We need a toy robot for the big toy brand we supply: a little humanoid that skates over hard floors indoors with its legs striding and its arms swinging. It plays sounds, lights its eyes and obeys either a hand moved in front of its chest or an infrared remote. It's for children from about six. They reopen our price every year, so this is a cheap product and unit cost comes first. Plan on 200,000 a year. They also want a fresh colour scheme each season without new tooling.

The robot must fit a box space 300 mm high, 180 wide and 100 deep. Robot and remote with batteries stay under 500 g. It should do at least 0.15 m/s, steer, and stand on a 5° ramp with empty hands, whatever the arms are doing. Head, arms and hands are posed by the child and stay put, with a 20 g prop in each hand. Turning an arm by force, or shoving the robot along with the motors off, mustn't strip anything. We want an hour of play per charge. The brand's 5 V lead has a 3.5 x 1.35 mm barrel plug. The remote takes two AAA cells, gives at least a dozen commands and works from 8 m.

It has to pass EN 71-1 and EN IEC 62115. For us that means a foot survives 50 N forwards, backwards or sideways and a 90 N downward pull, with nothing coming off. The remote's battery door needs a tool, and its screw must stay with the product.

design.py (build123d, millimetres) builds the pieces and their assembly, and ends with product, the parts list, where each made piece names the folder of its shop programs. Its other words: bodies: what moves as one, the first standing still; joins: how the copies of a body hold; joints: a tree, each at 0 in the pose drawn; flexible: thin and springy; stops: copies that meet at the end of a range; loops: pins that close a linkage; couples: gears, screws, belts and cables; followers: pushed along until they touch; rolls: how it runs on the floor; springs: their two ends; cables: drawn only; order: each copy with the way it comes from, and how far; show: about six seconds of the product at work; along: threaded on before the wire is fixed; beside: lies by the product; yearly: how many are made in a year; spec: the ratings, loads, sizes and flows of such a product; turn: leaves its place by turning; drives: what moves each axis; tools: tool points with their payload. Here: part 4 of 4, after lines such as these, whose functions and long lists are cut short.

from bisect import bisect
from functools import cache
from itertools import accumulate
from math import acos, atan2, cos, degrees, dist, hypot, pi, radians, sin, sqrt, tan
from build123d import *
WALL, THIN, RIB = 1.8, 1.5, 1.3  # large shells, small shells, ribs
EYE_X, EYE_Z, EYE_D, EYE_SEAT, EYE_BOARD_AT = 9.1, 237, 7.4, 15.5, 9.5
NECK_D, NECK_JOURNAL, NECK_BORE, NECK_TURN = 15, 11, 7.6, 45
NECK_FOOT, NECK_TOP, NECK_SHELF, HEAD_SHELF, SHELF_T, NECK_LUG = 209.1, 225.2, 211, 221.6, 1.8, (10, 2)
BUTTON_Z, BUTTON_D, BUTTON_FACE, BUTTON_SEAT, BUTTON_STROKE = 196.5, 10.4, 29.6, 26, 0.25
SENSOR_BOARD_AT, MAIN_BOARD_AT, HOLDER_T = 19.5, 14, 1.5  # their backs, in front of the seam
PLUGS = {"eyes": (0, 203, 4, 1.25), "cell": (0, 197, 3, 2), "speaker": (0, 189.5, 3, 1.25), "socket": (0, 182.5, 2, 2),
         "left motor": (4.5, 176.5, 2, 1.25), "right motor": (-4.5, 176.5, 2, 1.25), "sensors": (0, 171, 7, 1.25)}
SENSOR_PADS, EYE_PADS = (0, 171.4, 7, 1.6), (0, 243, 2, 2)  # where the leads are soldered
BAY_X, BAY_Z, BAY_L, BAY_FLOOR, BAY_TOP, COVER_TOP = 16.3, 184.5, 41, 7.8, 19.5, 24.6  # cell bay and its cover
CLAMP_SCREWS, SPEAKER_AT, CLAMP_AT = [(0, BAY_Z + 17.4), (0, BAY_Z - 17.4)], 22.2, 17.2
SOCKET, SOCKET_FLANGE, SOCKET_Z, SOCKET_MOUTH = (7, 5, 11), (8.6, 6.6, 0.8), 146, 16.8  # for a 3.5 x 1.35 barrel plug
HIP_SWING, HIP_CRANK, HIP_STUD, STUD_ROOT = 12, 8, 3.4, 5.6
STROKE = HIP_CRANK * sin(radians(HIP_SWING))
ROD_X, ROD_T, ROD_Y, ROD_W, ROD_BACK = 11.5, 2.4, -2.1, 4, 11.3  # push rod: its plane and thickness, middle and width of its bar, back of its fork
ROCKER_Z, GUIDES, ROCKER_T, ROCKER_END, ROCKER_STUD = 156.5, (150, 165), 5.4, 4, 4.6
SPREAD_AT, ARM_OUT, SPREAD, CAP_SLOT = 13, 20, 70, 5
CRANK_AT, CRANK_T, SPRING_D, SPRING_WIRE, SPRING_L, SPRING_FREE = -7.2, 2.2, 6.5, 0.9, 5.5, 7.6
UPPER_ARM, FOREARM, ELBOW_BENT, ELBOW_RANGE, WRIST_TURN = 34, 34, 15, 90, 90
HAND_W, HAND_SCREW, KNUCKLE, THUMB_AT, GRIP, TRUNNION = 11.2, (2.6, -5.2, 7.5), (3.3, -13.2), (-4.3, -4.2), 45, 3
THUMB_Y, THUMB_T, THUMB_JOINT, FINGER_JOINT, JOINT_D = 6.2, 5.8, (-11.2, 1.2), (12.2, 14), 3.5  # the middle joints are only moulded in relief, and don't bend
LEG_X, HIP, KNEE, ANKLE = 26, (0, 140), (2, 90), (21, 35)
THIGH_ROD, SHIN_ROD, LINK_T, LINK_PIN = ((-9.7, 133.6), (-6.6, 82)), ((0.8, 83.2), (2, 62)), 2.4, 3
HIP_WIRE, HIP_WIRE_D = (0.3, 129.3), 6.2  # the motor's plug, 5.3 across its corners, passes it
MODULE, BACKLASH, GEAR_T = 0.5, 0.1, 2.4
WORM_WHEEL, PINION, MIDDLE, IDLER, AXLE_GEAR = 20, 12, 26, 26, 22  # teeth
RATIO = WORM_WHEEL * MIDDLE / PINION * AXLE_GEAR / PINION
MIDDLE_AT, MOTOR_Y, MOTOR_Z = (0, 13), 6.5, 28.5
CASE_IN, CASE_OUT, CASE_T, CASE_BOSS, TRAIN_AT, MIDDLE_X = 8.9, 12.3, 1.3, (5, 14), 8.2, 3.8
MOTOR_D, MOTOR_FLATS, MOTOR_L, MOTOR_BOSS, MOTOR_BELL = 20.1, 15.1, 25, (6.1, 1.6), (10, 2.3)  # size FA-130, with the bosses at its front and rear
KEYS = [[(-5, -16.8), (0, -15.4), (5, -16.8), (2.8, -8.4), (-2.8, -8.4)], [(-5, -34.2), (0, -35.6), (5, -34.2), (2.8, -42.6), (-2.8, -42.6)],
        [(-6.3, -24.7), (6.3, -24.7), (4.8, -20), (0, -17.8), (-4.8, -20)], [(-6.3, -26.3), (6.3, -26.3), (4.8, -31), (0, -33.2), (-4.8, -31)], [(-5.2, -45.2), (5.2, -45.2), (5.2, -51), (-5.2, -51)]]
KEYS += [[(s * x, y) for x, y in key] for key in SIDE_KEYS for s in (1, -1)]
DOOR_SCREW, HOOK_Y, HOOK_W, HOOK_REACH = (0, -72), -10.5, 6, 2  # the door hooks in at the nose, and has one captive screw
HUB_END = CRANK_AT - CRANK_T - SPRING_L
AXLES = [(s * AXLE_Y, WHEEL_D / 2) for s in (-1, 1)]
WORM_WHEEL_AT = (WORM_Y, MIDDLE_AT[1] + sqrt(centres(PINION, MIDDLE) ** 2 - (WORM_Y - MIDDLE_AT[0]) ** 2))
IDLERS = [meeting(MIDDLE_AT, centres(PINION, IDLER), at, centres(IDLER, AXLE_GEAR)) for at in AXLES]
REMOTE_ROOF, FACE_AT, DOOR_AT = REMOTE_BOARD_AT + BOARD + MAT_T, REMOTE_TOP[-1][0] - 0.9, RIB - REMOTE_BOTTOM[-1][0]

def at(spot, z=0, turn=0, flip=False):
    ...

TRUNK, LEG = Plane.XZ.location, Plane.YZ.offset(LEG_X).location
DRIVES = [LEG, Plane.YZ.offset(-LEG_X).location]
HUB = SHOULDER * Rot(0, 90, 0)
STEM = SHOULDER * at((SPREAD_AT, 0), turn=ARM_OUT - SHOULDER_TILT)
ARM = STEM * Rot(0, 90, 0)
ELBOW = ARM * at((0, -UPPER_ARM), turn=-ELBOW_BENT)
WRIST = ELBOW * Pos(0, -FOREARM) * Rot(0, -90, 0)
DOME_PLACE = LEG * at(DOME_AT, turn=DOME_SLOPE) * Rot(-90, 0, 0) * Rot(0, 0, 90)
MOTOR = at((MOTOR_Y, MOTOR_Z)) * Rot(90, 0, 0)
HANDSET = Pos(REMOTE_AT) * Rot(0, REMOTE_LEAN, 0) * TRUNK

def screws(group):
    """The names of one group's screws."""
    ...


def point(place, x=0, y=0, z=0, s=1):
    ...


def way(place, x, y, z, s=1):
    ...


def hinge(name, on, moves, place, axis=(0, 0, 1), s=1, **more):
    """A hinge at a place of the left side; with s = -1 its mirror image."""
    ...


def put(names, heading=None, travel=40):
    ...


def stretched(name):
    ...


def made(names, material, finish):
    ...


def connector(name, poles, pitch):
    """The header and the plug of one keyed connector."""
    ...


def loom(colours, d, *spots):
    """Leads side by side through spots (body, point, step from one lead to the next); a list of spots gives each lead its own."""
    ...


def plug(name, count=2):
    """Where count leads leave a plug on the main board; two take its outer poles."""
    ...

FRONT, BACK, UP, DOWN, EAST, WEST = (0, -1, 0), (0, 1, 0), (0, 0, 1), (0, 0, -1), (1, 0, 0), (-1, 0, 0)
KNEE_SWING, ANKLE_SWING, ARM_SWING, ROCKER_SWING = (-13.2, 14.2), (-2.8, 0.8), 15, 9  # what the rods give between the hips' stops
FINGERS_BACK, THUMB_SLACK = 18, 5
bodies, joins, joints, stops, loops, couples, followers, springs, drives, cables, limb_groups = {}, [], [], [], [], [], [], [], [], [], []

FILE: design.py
for n, (hand, s) in enumerate((("left", 1), ("right", -1)), 1):
    def half(name):
        return f"{hand.title()} {name}-1"

    def body(name):
        return f"{hand} {name}"

    drive, out, inward, pair = DRIVES[n - 1], (s, 0, 0), (-s, 0, 0), {"front": 2 * n - 1, "rear": 2 * n}

    # Leg and its drive
    bodies.update({
        body("thigh"): [half("thigh outer"), half("thigh inner"), half("thigh trim"), f"Thigh dowel-{n}", *screws(body("thigh"))],
        body("shin"): [half("shin outer"), half("shin inner"), f"Knee ring-{n}", f"Shin dowel-{n}", *screws(body("shin"))],
        body("foot"): [half("foot outer"), half("foot inner"), f"Ankle ring-{n}", f"Instep dome-{n}", f"Gear case-{n}", f"Gear case lid-{n}", f"Motor-{n}", *screws(body("foot")), *screws(body("keel")), *screws(body("case")),
                       *[f"{pin}-{k}" for pin in ("Gear pin", "Idler pin") for k in pair.values()]],
        body("thigh rod"): [f"Thigh rod-{n}"], body("shin rod"): [f"Shin rod-{n}"], body("push rod"): [f"Push rod-{n}"],
        body("rotor"): [f"Motor shaft-{n}", f"Worm-{n}"], body("worm wheel"): [f"Worm wheel-{n}"], body("middle gear"): [f"Middle gear-{n}"]})
    joins += [[half("thigh trim"), half("thigh outer"), "glue"], [f"Knee ring-{n}", half("shin outer"), "glue"], [f"Ankle ring-{n}", half("foot outer"), "glue"], [f"Instep dome-{n}", half("foot outer"), "glue"],
              [f"Worm-{n}", f"Motor shaft-{n}", "press"], [f"Thigh dowel-{n}", half("thigh inner"), "press"], [f"Shin dowel-{n}", half("shin inner"), "press"], [f"Hip ring-{n}", "Hip pin-1", "snap"]]
    joints += [hinge(body("hip"), "trunk", body("thigh"), drive * at(HIP), range=[-HIP_SWING, HIP_SWING], holds_by="load"),  # the two worms set and lock the stride, through the floor
               hinge(body("knee"), body("thigh"), body("shin"), drive * at(KNEE), range=list(KNEE_SWING)),
               hinge(body("ankle"), body("shin"), body("foot"), drive * at(ANKLE), range=list(ANKLE_SWING)),
               hinge(body("thigh rod"), "trunk", body("thigh rod"), drive * at(THIGH_ROD[0])), hinge(body("shin rod"), body("thigh"), body("shin rod"), drive * at(SHIN_ROD[0])),
               {"name": body("push rod"), "type": "slide", "on": "trunk", "moves": body("push rod"), "at": [s * ROD_X, ROD_Y, ROCKER_Z], "axis": list(UP), "range": [-STROKE, STROKE]},
               hinge(body("motor"), body("foot"), body("rotor"), drive * MOTOR), hinge(body("worm wheel"), body("foot"), body("worm wheel"), drive * at(WORM_WHEEL_AT)),
               hinge(body("middle gear"), body("foot"), body("middle gear"), drive * at(MIDDLE_AT, TRAIN_AT))]
    loops += [{"between": [body("thigh rod"), body("shin")], "at": point(drive, *THIGH_ROD[1]), "axis": list(EAST)}, {"between": [body("shin rod"), body("foot")], "at": point(drive, *SHIN_ROD[1]), "axis": list(EAST)},
              {"between": [body("push rod"), body("thigh")], "type": "slot", "at": [s * ROD_X, HIP[0] + HIP_CRANK, HIP[1]], "axis": list(EAST), "along": list(BACK)},
              {"between": [body("push rod"), "rocker"], "type": "slot", "at": [s * ROD_X, 0.5 + ROCKER_T / 2, ROCKER_Z], "axis": list(BACK), "along": list(EAST)}]
    followers.append({"joint": body("arm swing"), "between": [f"Arm crank-{n}", f"Push rod-{n}"], "pushed": True})  # a pin in a fork, driven both ways
    stops += [{"joint": body("hip"), "at": end, "between": [half("thigh inner"), "Rod shaft-1"]} for end in (-HIP_SWING, HIP_SWING)]
    for (end, k), idler, axle in zip(pair.items(), IDLERS, AXLES):
        bodies.update({body(f"{end} wheel"): [f"Axle-{k}", f"Wheel spring-{k}", f"Wheel hub-{k}", f"Tyre-{k}", f"Axle gear-{k}"], body(f"{end} idler"): [f"Idler-{k}"]})
        joins += [[f"Axle gear-{k}", f"Axle-{k}", "press"], [f"Tyre-{k}", f"Wheel hub-{k}", "press"], [f"Idler pin-{k}", f"Gear case-{n}", "press"], [f"Gear pin-{k}", f"Gear case-{n}", "press"]]
        joints += [hinge(body(f"{end} wheel"), body("foot"), body(f"{end} wheel"), drive * at(axle)), hinge(body(f"{end} idler"), body("foot"), body(f"{end} idler"), drive * at(idler, TRAIN_AT + GEAR_T / 2))]
        limb_groups.append({"group": body(f"{end} wheel"), "steps": [put(f"Axle-{k}"), put(f"Wheel spring-{k}", EAST), put(f"Wheel hub-{k}", EAST), put(f"Tyre-{k}", EAST), put(f"Axle gear-{k}", EAST)]})
    front, rear = pair.values()
    couples += [{"follows": body(follows), "drive": body(lead), "ratio": ratio, "between": between} for follows, lead, ratio, between in (
        ("front idler", "front wheel", -AXLE_GEAR / IDLER, [f"Idler-{front}", f"Axle gear-{front}"]), ("middle gear", "front idler", -IDLER / PINION, [f"Middle gear-{n}", f"Idler-{front}"]),
        ("rear idler", "middle gear", -PINION / IDLER, [f"Idler-{rear}", f"Middle gear-{n}"]), ("rear wheel", "rear idler", -IDLER / AXLE_GEAR, [f"Axle gear-{rear}", f"Idler-{rear}"]),
        ("worm wheel", "middle gear", -MIDDLE / PINION, [f"Worm wheel-{n}", f"Middle gear-{n}"]), ("motor", "worm wheel", WORM_WHEEL, [f"Worm-{n}", f"Worm wheel-{n}"]))]
    # A motor of 2 ohm and 13000 rpm free gives 0.7 mN m at 0.45 A and 1.2 at the driver's limit of 0.67 A, through 79:1 at 30%
    drives.append({"joint": body("front wheel"), "by": [f"Motor-{n}", f"Motor shaft-{n}"], "rated": round(0.0007 * RATIO * 0.3, 3), "peak": round(0.0012 * RATIO * 0.3, 3), "speed": round(13000 * 6 / RATIO)})
    limb_groups += [
        {"group": body("motor"), "steps": [put([f"Motor-{n}", f"Motor shaft-{n}"]), put(f"Worm-{n}", DOWN)]},
        {"group": body("inner shin"), "steps": [put(half("shin inner")), put(f"Shin dowel-{n}", out)]},
        {"group": body("drive"), "steps": [put(f"Gear case-{n}"), put([f"Gear pin-{front}", f"Gear pin-{rear}"], WEST), put([f"Idler-{front}", f"Idler-{rear}"], WEST), put([f"Idler pin-{front}", f"Idler pin-{rear}"], WEST), put(f"Middle gear-{n}", WEST),
                                           put("@" + body("front wheel"), WEST), put("@" + body("rear wheel"), WEST), put(f"Worm wheel-{n}", WEST), put("@" + body("motor"), WEST), put(f"Shin rod-{n}", WEST),
                                           put(f"Gear case lid-{n}", WEST), put(screws(body("case")), WEST)]},
        {"group": body("leg"), "steps": [put(half("thigh inner")), put(f"Thigh dowel-{n}", out), put([f"Hip ring-{n}", f"Thigh rod-{n}"], out), put("@" + body("drive"), out), put(half("thigh outer"), out),
                                         put(screws(body("thigh")), out), put(half("thigh trim"), out), put("@" + body("inner shin"), inward), put(half("shin outer"), out), put(screws(body("shin")), inward), put(f"Knee ring-{n}", out),
                                         put(half("foot inner"), inward), put(half("foot outer"), out), put(screws(body("foot")) + screws(body("keel")), inward), put(f"Ankle ring-{n}", out),
                                         {"put": [f"Instep dome-{n}"], "path": [way(DOME_PLACE, 0, 0, 6), [0, -40, 0]]}]}]

    side_by_side, fore_aft, tags = (s, 0, 0), (0, -1, 0), MOTOR_Z + MOTOR_L + 2.4
    cables += loom(("grey", "white")[::s], 0.9, *[(owner, spot, (s * step[0], 0, 0)) for owner, spot, step in plug(body("motor"))], ("trunk", (s * 5.8, -4.6, 173), side_by_side), ("trunk", (s * 6.6, -4.4, 162), side_by_side),
                   ("trunk", (s * 4.6, -4.8, 146), fore_aft), ("trunk", (s * 4, -4.6, 134.5), fore_aft), ("trunk", (s * 5.2, -2.6, 130.4), fore_aft), ("trunk", (s * 11, -1, 129.7), fore_aft),
                   (body("thigh"), (s * 16.6, *HIP_WIRE), fore_aft), (body("thigh"), (s * 20.6, -0.4, 127), fore_aft), (body("thigh"), (s * 22, -1, 119), fore_aft), (body("thigh"), (s * 22.4, 2, 104), fore_aft), (body("thigh"), (s * 22.4, 8.2, 93), fore_aft),
                   (body("shin"), (s * 22.6, 9.4, 83), fore_aft), (body("shin"), (s * 24.6, 12.4, 73), (s * 0.7, -0.7, 0)), (body("foot"), (s * LEG_X, 12, 63), side_by_side),
                   [[(body("foot"), (s * (LEG_X - 1), 10.6, 58.4)), (body("foot"), (s * (LEG_X - 2.2), MOTOR_Y, 56.8)), (body("foot"), (s * (LEG_X - 1.2), 2.4, 56.7)), (body("foot"), (s * LEG_X, MOTOR_Y - 6.4, tags + 0.4))], [(body("foot"), (s * (LEG_X + 0.4), MOTOR_Y + 6.6, tags + 0.6))]])

    # Arm
    bodies.update({
        body("crank"): [f"Arm crank-{n}"],
        body("shoulder"): [half("cap front"), half("cap back"), f"Shoulder hub-{n}", f"Clutch lining-{n}", f"Clutch spring-{n}", f"Washer-{n}", f"Arm brake-{n}", *screws(body("cap")), *screws(body("clutch"))],
        body("upper arm"): [half("upper arm outer"), half("upper arm inner"), f"Shoulder stem-{n}", *screws(body("upper arm"))],
        body("forearm"): [half("forearm outer"), half("forearm inner"), f"Forearm oval-{n}", f"Arm brake-{n + 2}", f"Elbow screw-{n}", *screws(body("forearm"))],
        body("hand"): [half("hand front"), half("hand back"), f"Arm brake-{n + 4}", f"Finger brake-{n}", f"Thumb brake-{n}", f"Thumb pin-{n}", *screws(body("hand"))], body("fingers"): [f"Finger block-{n}"], body("thumb"): [f"Thumb-{n}"]})
    joins.append([f"Forearm oval-{n}", half("forearm outer"), "glue"])
    joints += [hinge(body("arm swing"), "trunk", body("crank"), HUB * Pos(0, 0, CRANK_AT + 1), s=s, range=[-ARM_SWING, ARM_SWING]),
               hinge(body("shoulder"), body("crank"), body("shoulder"), HUB * Pos(0, 0, CRANK_AT), s=s, holds_by=[f"Arm crank-{n}", f"Clutch lining-{n}"], after={body("spread"): 20}),
               hinge(body("spread"), body("shoulder"), body("upper arm"), STEM, s=s, range=[0, SPREAD], holds_by=[f"Arm brake-{n}", f"Shoulder stem-{n}"]),
               hinge(body("elbow"), body("upper arm"), body("forearm"), ELBOW, DOWN, s, range=[-ELBOW_BENT, ELBOW_RANGE - ELBOW_BENT], holds_by=[f"Arm brake-{n + 2}", half("upper arm inner")]),
               hinge(body("wrist"), body("forearm"), body("hand"), WRIST * Pos(0, THIN / 2), BACK, s, range=[-WRIST_TURN, WRIST_TURN], holds_by=[f"Arm brake-{n + 4}", half("forearm inner")]),
               hinge(body("fingers"), body("hand"), body("fingers"), WRIST * at(KNUCKLE), DOWN, s, range=[-FINGERS_BACK, GRIP], holds_by=[f"Finger brake-{n}", f"Finger block-{n}"]),
               hinge(body("thumb"), body("hand"), body("thumb"), WRIST * at(THUMB_AT, THUMB_Y), s=s, range=[-THUMB_SLACK, GRIP + THUMB_SLACK], holds_by=[f"Thumb brake-{n}", f"Thumb-{n}"])]
    springs.append({"copy": f"Clutch spring-{n}", "from": [body("shoulder"), point(HUB, 0, 0, HUB_END, s)], "to": [body("crank"), point(HUB, 0, 0, HUB_END + SPRING_L, s)]})
    palm, axis = way(WRIST, 0, 0, -1, s), way(HUB, 0, 0, -1, s)
    limb_groups += [
        {"group": body("hand"), "steps": [put(half("hand front")), put([f"Thumb pin-{n}", f"Finger brake-{n}"], palm), put([f"Thumb-{n}", f"Finger block-{n}"], palm), put(f"Thumb brake-{n}", palm),
                                          put(half("hand back"), palm), put(screws(body("hand")), palm), stretched(f"Arm brake-{n + 4}")]},
        {"group": body("arm"), "steps": [put(half("upper arm outer")), put(f"Shoulder stem-{n}", way(ARM, 0, 0, -1, s)), put(half("upper arm inner"), way(ARM, 0, 0, -1, s)), put(screws(body("upper arm")), way(ARM, 0, 0, -1, s)),
                                         put(half("forearm outer"), way(ARM, 0, 0, 1, s)), put("@" + body("hand"), way(ARM, 0, 0, -1, s)), put(f"Arm brake-{n + 2}", way(ARM, 0, 0, -1, s)), put(half("forearm inner"), way(ARM, 0, 0, -1, s)),
                                         put(screws(body("forearm")) + [f"Elbow screw-{n}"], way(ARM, 0, 0, -1, s)), put(f"Forearm oval-{n}", way(ARM, 0, 0, 1, s)), put(half("cap front"), FRONT), put(f"Shoulder hub-{n}", BACK), put(f"Arm brake-{n}", BACK),
                                         put(half("cap back"), BACK), put(screws(body("cap")), BACK), put(f"Clutch lining-{n}", axis), put(f"Arm crank-{n}", axis), put(f"Clutch spring-{n}", axis), put(f"Washer-{n}", axis), put(screws(body("clutch")), axis)]}]

# The leads of cell, socket and speaker lie in service loops: each is plugged in while its piece lies beside the trunk
cables += loom(("red", "white", "black"), 0.9, *plug("cell", 3), ("trunk", (-3, -2.2, 193.6), EAST), ("trunk", (-5.6, -2, 187), EAST), ("trunk", (-6, -1.6, 177), EAST), ("trunk", (-6, 1.6, 173.6), EAST), ("trunk", (-6, 4.8, 177), EAST),
               ("trunk", (-4.6, 4.8, 190), EAST), ("trunk", (-1.6, 5, 197.4), (1.4, 0, 0)), ("trunk", (0, BAY_FLOOR + 0.6, 200.2), (2, 0, 0)))
cables += loom(("red", "black"), 0.9, *plug("socket"), ("trunk", (0, -1.8, 185.4), EAST), ("trunk", (0, -1.4, 190.6), EAST), ("trunk", (0, 1.7, 193.6), EAST), ("trunk", (0, 4.8, 190.4), EAST), ("trunk", (0, 4.4, 178), EAST),
               ("trunk", (1.6, -1.4, 169), EAST), ("trunk", (3.8, -2, 163), (0.7, 0.7, 0)), ("trunk", (4.6, -1.8, 155.5), BACK), ("trunk", (2.2, -0.8, 149), (1, 0.5, 0)), ("trunk", (0, SOCKET_MOUTH - SOCKET[2], SOCKET_Z), (3, 0, 0)))
cables += loom(("white", "yellow"), 0.7, *plug("speaker"), ("trunk", (3.6, -3.6, 188), EAST), ("trunk", (6, -1.4, 183), EAST), ("trunk", (6, -1, 176), EAST), ("trunk", (6, 1.8, 173.2), EAST), ("trunk", (6, 4.6, 176), EAST),
               ("trunk", (5.4, 4.6, 199), EAST), ("trunk", (4.6, 7.4, 203), EAST), ("trunk", (4, 11.5, 203.1), EAST), ("trunk", (3.8, 14.8, 201), EAST), ("trunk", (1.4, 15.4, 196.4), (1.8, 0, 0)),
               ("trunk", (0, SPEAKER_AT - 3.9, BAY_Z + 8.9), (2.7, 0, 0)))
cables += loom(("blue", "red"), 0.7, *plug("eyes"), ("trunk", (0, -2.6, 204.4), (2, 0, 0)), ("trunk", (0, -0.4, 208.5), EAST), ("head", (0, 0, 226), EAST), ("head", (0, 0, 237), EAST),
               ("head", (0, -3.5, EYE_PADS[1] - 0.8), EAST), ("head", (0, -EYE_BOARD_AT, EYE_PADS[1]), (EYE_PADS[3], 0, 0)))
cables += loom(("grey", "blue", "green", "yellow", "orange", "black", "red"), 0.6, *plug("sensors", 7), ("trunk", (0, -5.8, 168), EAST), ("trunk", (0, -8.6, 164.6), EAST), ("trunk", (0, -13.6, 164.8), EAST),
               ("trunk", (0, -16.4, 168), (1.3, 0, 0)), ("trunk", (0, -SENSOR_BOARD_AT, SENSOR_PADS[1]), (SENSOR_PADS[3], 0, 0)))

KEYS_WAY, CELLS_WAY = way(HANDSET, 0, 0, 1), way(HANDSET, 0, 0, -1)
PILLS = [f"Carbon pill-{k + 1}" for k in range(len(KEYS))]
PLUG_NAMES = {"cell": ("Cell", 1), "socket": ("Charging", 1), "speaker": ("Speaker", 1), "eyes": ("Eye", 1), "sensors": ("Sensor", 1), "left motor": ("Motor", 1), "right motor": ("Motor", 2)}
REMOTE_COPIES = [f"{name}-1" for name in ("Remote top", "Remote bottom", "Remote face", "Keypad", "Remote board", "Remote emitter", "Battery door", "Plus contact", "Minus contact", "Bridge contact", "AAA cell", "Door screw", "Screw keeper", "Door nut")]
REMOTE_COPIES += ["AAA cell-2", *PILLS, *screws("remote")]
SHELLS = [f"{hand} {limb} {half}" for hand in ("Left", "Right") for limb in ("upper arm", "forearm", "thigh", "shin", "foot") for half in ("outer", "inner")] + [f"{hand} hand {half}" for hand in ("Left", "Right") for half in ("front", "back")]
WHITE, SILVER = "white plastic", "#b4b6bb paint"
MOTOR_NAME, SWITCH_NAME, SPEAKER_NAME = "small brushed DC motor 130, 3.7 V, 13000 rpm, with knurled shaft", "tactile switch 6 x 6 x 4.3, surface mount, 1.6 N", "small loudspeaker 28 x 5, 8 ohm, 0.5 W"
RECEIVER_NAME = "infrared receiver module IRM-H638T, 38 kHz, surface mount, 5 x 4 x 4, 2.7 to 5.5 V"

product = {
    "name": "Gesture-controlled humanoid toy robot with infrared remote",
    "yearly": 200000,
    "pieces": {
        **made(["Trunk front", "Trunk back", "Back cover", "Face shell", "Head back", "Neck post", "Shoulder stem", "Remote top", "Remote bottom", "Battery door", *SHELLS], "ABS", WHITE),
        **made(["Crown", "Ear disc", "Chest band", "Power button", "Left cap front", "Left cap back", "Right cap front", "Right cap back", "Forearm oval", "Left thigh trim", "Right thigh trim", "Instep dome"], "ABS", SILVER),
        **made(["Knee ring", "Ankle ring"], "ABS", "#8a8c92 paint"),
        **made(["Finger block", "Thumb"], "PVC", WHITE),
        **made(["Sensor holder", "Wheel hub", "Speaker clamp"], "ABS", "black plastic"),
        **made(["Gear case", "Gear case lid", "Shoulder hub"], "ABS", "#e4e2d8 plastic"),
        **made(["Push rod", "Hip rocker", "Arm crank", "Thigh rod", "Shin rod", "Worm wheel", "Idler"], "acetal (POM)", "#f0eee4 plastic"),
        **made(["Worm", "Middle gear", "Axle gear"], "PA6", "#e8dfc4 plastic"),
        **made(["Eye lens"], "PC", "#30343c plastic"),  # smoked and translucent: dark until it is lit
        **made(["Tyre"], "TPE", "black rubber"),
        **made(["Remote face"], "ABS", "#89878c plastic"),
        **made(["Keypad"], "silicone", "#b8babf plastic"),
        **made(["Idler pin", "Axle"], "cold-heading steel C10C", "nickel"),
        **made(["Hip pin", "Rod shaft"], "bolt steel 23MnB4", "nickel"),
        **made(["Clutch spring", "Wheel spring"], "stainless steel 304", "stainless steel"),
        **made(["Main board", "Sensor board", "Eye board", "Remote board"], "FR4", "green"),
        "Long screw": {"bought": "TAPPING 2x8"}, "Short screw": {"bought": "TAPPING 2x6"}, "Elbow screw": {"bought": "TAPPING 2x12"}, "Gear pin": {"bought": "ISO2338 2x16"},
        "Thigh dowel": {"bought": "ISO2338 3x12"}, "Shin dowel": {"bought": "hardened dowel pin 3 m6 x 20, steel, ISO 8734", "material": "hardened steel, 60 HRC", "finish": "ground steel", "grams": 1.11},
        "Hip ring": {"bought": "push-on retaining ring for a 5 shaft, 10 x 0.25", "material": "spring steel", "finish": "blackened steel", "grams": 0.11, "flexible": True},
        "Door screw": {"bought": "ISO7045 M2x6"}, "Door nut": {"bought": "ISO4032 M2"},
        "Screw keeper": {"bought": "captive screw retaining washer for M2, 4.8 x 0.4", "material": "PA66", "finish": "#ece8dc plastic", "grams": 0.007, "flexible": True},
        "Carbon pill": {"bought": "conductive carbon contact pill 3.4 x 0.5, under 100 ohm", "material": "carbon-filled silicone rubber", "finish": "black rubber", "grams": 0.005},
        **{piece: entry for key, (name, _) in PLUG_NAMES.items() for piece, entry in connector(name, *PLUGS[key][2:]).items()},
        "Thumb pin": {"bought": "ISO2338 2x12"}, "Washer": {"bought": "ISO7089 M2.5"}, "AAA cell": {"bought": "CELL AAA"},
        "Neck brake": {"bought": "ORING 11x1.5"}, "Arm brake": {"bought": "ORING 7x1.5"}, "Finger brake": {"bought": "ORING 3x1.5"}, "Thumb brake": {"bought": "ORING 2x1.5"},
        "Clutch lining": {"bought": "flat rubber washer 5 x 9 x 1, NBR", "material": "rubber", "finish": "black rubber", "grams": 0.05},
        "Motor": {"bought": MOTOR_NAME, "material": "steel", "finish": "zinc steel", "grams": 16.1}, "Motor shaft": {"bought": MOTOR_NAME, "material": "steel", "finish": "steel", "grams": 0.93},
        "Lithium cell": {"bought": "rechargeable lithium pouch cell 602535, 3.7 V, 0.5 Ah, 6 x 25 x 37, with protection board and 10k thermistor, three leads", "material": "cell in aluminium foil", "finish": "aluminium", "grams": 10.5},
        "Speaker basket": {"bought": SPEAKER_NAME, "material": "zinc steel", "finish": "zinc steel", "grams": 5.2},
        "Speaker cone": {"bought": SPEAKER_NAME, "material": "paper or polyester film", "finish": "black", "grams": 0.16, "flexible": True},
        "Speaker gasket": {"bought": SPEAKER_NAME, "material": "grey board", "finish": "grey", "grams": 0.08},
        "Speaker terminals": {"bought": SPEAKER_NAME, "material": "epoxy board with solder pads", "finish": "green", "grams": 0.03},
        "Charging socket": {"bought": "DC barrel socket 3.5 x 1.35, with flange and solder tags, 12 V 1 A", "material": "PBT", "finish": "black plastic", "grams": 0.6},
        "Power switch": {"bought": SWITCH_NAME, "material": "pa6", "finish": "black plastic", "grams": 0.25}, "Switch plunger": {"bought": SWITCH_NAME, "material": "pom", "finish": "grey plastic", "grams": 0.025},
        "Infrared emitter": {"bought": "infrared LED 5 mm, 940 nm, 50 mA, 0.07 W", "material": "epoxy", "finish": "#30323a plastic", "grams": 0.3},
        "Gesture receiver": {"bought": RECEIVER_NAME, "material": "epoxy", "finish": "black plastic", "grams": 0.12},
        "Remote receiver": {"bought": RECEIVER_NAME, "material": "epoxy", "finish": "black plastic", "grams": 0.12},
        "Eye LED": {"bought": "blue LED 3 mm, diffused, 60 degrees, 20 mA", "material": "epoxy", "finish": "clear", "grams": 0.15},
        "Remote emitter": {"bought": "infrared LED 3 mm, 940 nm, 50 mA, 0.07 W", "material": "epoxy", "finish": "#8c8e96 plastic", "grams": 0.15},
        "Plus contact": {"bought": "AAA battery contact plate with solder tag", "material": "spring steel", "finish": "nickel", "grams": 0.25},
        "Minus contact": {"bought": "AAA battery spring contact with solder tag", "material": "spring steel", "finish": "nickel", "grams": 0.35, "flexible": True},
        "Bridge contact": {"bought": "AAA battery dual spring contact with solder tag", "material": "spring steel", "finish": "nickel", "grams": 0.6, "flexible": True},
    },
    "bodies": {"trunk": ["Trunk front-1", "Trunk back-1"], "rocker": ["Hip rocker-1"], "button": ["Power button-1", "Switch plunger-1"],
               "head": ["Face shell-1", "Head back-1", "Neck post-1", "Neck brake-1", "Crown-1", "Eye board-1", *[f"{name}-{k}" for name in ("Ear disc", "Eye lens", "Eye LED") for k in (1, 2)], *screws("head"), *screws("eye board")], **bodies},
    "joins": joins + [["Chest band-1", "Trunk front-1", "glue"], ["Crown-1", "Face shell-1", "glue"], ["Charging socket-1", "Trunk back-1", "glue"], ["Remote face-1", "Remote top-1", "glue"],
                      ["Lithium cell-1", "Trunk back-1", "glue"],  # double-sided tape, which peels off
                      *[[f"{name}-{k}", "Face shell-1", "glue"] for name in ("Ear disc", "Eye lens") for k in (1, 2)], *[[f"Eye LED-{k}", "Eye board-1", "solder"] for k in (1, 2)],
                      *[[name, "Sensor board-1", "solder"] for name in ("Infrared emitter-1", "Infrared emitter-2", "Gesture receiver-1", "Remote receiver-1", "Power switch-1")],
                      *[[name, "Remote board-1", "solder"] for name in ("Remote emitter-1", "Plus contact-1", "Minus contact-1", "Bridge contact-1")],
                      *[[pill, "Keypad-1", "overmould"] for pill in PILLS], ["Door nut-1", "Remote bottom-1", "press"], ["Hip pin-1", "Trunk front-1", "press"], ["Rod shaft-1", "Trunk front-1", "press"],
                      *[join for name, k in PLUG_NAMES.values() for join in ([f"{name} header-{k}", "Main board-1", "solder"], [f"{name} plug-{k}", f"{name} header-{k}", "press"])]],
    "joints": joints + [hinge("neck", "trunk", "head", Pos(0, 0, NECK_SHELF + SHELF_T / 2), range=[-NECK_TURN, NECK_TURN], holds_by=["Neck brake-1", "Trunk back-1"]),
                        hinge("rocker", "trunk", "rocker", TRUNK * at((0, ROCKER_Z), -0.5 - ROCKER_T / 2), range=[-ROCKER_SWING, ROCKER_SWING]),
                        {"name": "power", "type": "slide", "on": "trunk", "moves": "button", "at": point(TRUNK, 0, BUTTON_Z, BUTTON_SEAT), "axis": list(BACK), "range": [0, BUTTON_STROKE]}],
    "stops": stops,
    "loops": loops,
    "couples": couples,
    "followers": followers,
    "springs": springs,
    "drives": drives,
    "tools": [{"on": f"{hand} hand front-1", "at": point(WRIST, -4, -18, 0, s), "payload_kg": 0.02} for hand, s in (("Left", 1), ("Right", -1))],  # an estimate: the hands hold light toys

    # 5 V, 0.25 A: charging socket, plug J7, fuse F1, diode D1 against a reversed plug, charger U4, which shuts off above 6.6 V, bears 30 V and reads the cell's thermistor.
    # 3.7 V, 1.8 A: protected cell, plug J1.   3.0 V, 0.1 A: regulator U3, for controller, memory and sensors.
    # Motors: driver U5, interlocked, which chops each at 0.67 A; plugs J5 (left) and J6, through hip, knee and ankle. The controller reads both currents and stops a motor that stays at the limit for 0.5 s.
    # Speaker: bridged amplifier U6, 0.45 W, 0.35 A at its peaks, plug J3.   Eyes: Q1, plug J2, through the neck.   Emitters and receivers: Q2 and controller pins, plug J4, with the power button.
    # The controller reads charger, input and cell: the eyes show charging, full and low, and the motors stay off while the lead is in.
    # On the power button or the remote's stop key it puts the driver to sleep.   The remote runs on 3 V from two AAA cells, soldered contacts and no leads.
    "cables": cables,  # soldered ends have a dab of hot glue as their relief, which is not drawn
    "rolls": {"along": list(FRONT), "wheels": [[f"{hand} {end} wheel", f"Tyre-{2 * n + k + 1}"] for n, hand in enumerate(("left", "right")) for k, end in enumerate(("front", "rear"))]},
    "beside": REMOTE_COPIES,
    "order": limb_groups + [
        {"group": "eye board", "steps": [put("Eye board-1"), put(["Eye LED-1", "Eye LED-2"], FRONT)]},
        {"group": "head", "steps": [put("Face shell-1"), put(["Eye lens-1", "Eye lens-2"], BACK), put("@eye board", BACK), put(screws("eye board"), BACK), put(["Ear disc-1", "Ear disc-2", "Neck post-1"], BACK),
                                    put("Head back-1", BACK), put(screws("head"), BACK), put("Crown-1", UP), stretched("Neck brake-1")]},
        {"group": "sensor board", "steps": [put("Sensor board-1"), put(["Infrared emitter-1", "Infrared emitter-2", "Gesture receiver-1", "Remote receiver-1"], FRONT), put(["Power switch-1", "Switch plunger-1"], FRONT)]},
        {"group": "main board", "steps": [put("Main board-1"), put([f"{name} header-{k}" for name, k in PLUG_NAMES.values()], BACK)]},
        {"group": "trunk back", "steps": [put("Trunk back-1"), put("Charging socket-1", BACK)]},
        {"group": "cover", "steps": [put("Back cover-1"), put([f"Speaker {part}-1" for part in ("basket", "cone", "gasket", "terminals")], FRONT), put("Speaker clamp-1", FRONT), put(screws("clamp"), FRONT)]},
        {"group": "remote base", "steps": [put("Remote bottom-1"), put("Door nut-1", KEYS_WAY)]},
        {"group": "keypad", "steps": [put("Keypad-1"), put(PILLS, CELLS_WAY)]},
        {"group": "remote board", "steps": [put("Remote board-1"), put(["Remote emitter-1", "Plus contact-1", "Minus contact-1", "Bridge contact-1"], CELLS_WAY)]},
        {"group": "remote", "steps": [put("Remote top-1"), put("Remote face-1", KEYS_WAY), put("@keypad", CELLS_WAY), put("@remote board", CELLS_WAY), put("@remote base", CELLS_WAY), put(screws("remote"), CELLS_WAY),
                                      put(["AAA cell-1", "AAA cell-2"], CELLS_WAY), put("Screw keeper-1", CELLS_WAY),
                                      {"put": ["Battery door-1"], "turn": {"at": point(HANDSET, 0, HOOK_Y, DOOR_AT - RIB), "axis": way(HANDSET, 1, 0, 0), "angle": 6}, "path": [way(HANDSET, 0, -HOOK_REACH - 0.2, 0), way(HANDSET, 0, 0, -20)]},
                                      put("Door screw-1", CELLS_WAY)]},
        put("Trunk front-1"), put(["Hip pin-1", "Rod shaft-1"], EAST, 70), put("Chest band-1", FRONT), put(["Power button-1", "Sensor holder-1"], BACK), put("@sensor board", BACK), put(screws("sensor board"), BACK),
        put("@main board", BACK), put(screws("main board"), BACK), put("Sensor plug-1", BACK), put(["Push rod-1", "Push rod-2"], BACK), put("Hip rocker-1", BACK), put("Washer-3", BACK), put(screws("rocker"), BACK),
        put("@left leg", EAST, 50), put("@right leg", WEST, 50), put(["Motor plug-1", "Motor plug-2"], BACK), put("@left arm", BACK, 70), put("@right arm", BACK, 70), put("@head", BACK, 60), put(["Eye plug-1", "Charging plug-1"], BACK),
        put("@trunk back", BACK), put(screws("trunk"), BACK), put(["Cell plug-1", "Speaker plug-1"], BACK), put("Lithium cell-1", BACK), put("@cover", BACK), put(screws("cover"), BACK),
        put("@remote", EAST, 60)],
    "show": [{"move": {"power": BUTTON_STROKE}, "seconds": 0.2}, {"move": {"power": 0}, "light": True, "seconds": 0.2},
             {"move": {"left hip": -HIP_SWING, "roll": 15}, "seconds": 0.5}, {"move": {"left hip": HIP_SWING, "roll": 45}, "seconds": 0.8}, {"move": {"left hip": -HIP_SWING, "roll": 75}, "seconds": 0.8},
             {"move": {"left hip": 0, "roll": 90}, "seconds": 0.5},
             {"move": {"neck": 35, "left spread": 55, "right spread": 20, "right shoulder": -70, "left elbow": 60, "right elbow": 40, "left wrist": 60, "right wrist": -60}, "seconds": 1.2},
             {"move": {"neck": -35, "left shoulder": -60, "left fingers": 35, "right fingers": 35, "left thumb": 25, "right thumb": 25, "roll": 0}, "seconds": 1.4},
             {"move": {"neck": 0, **{f"{hand} {joint}": 0 for hand in ("left", "right") for joint in ("shoulder", "spread", "elbow", "wrist", "fingers", "thumb")}}, "seconds": 1}],
    "spec": {"size": [None, None, 265], "grams": 348 + 58, "volts": 3.7, "run_hours": 1,
             "loads": [{"on": "Left foot outer-1", "newtons": newtons, "way": list(heading), "at": [LEG_X, 0, 4]} for newtons, heading in ((50, FRONT), (50, BACK), (50, EAST), (90, DOWN))]},  # a child's push and pull at a foot
}
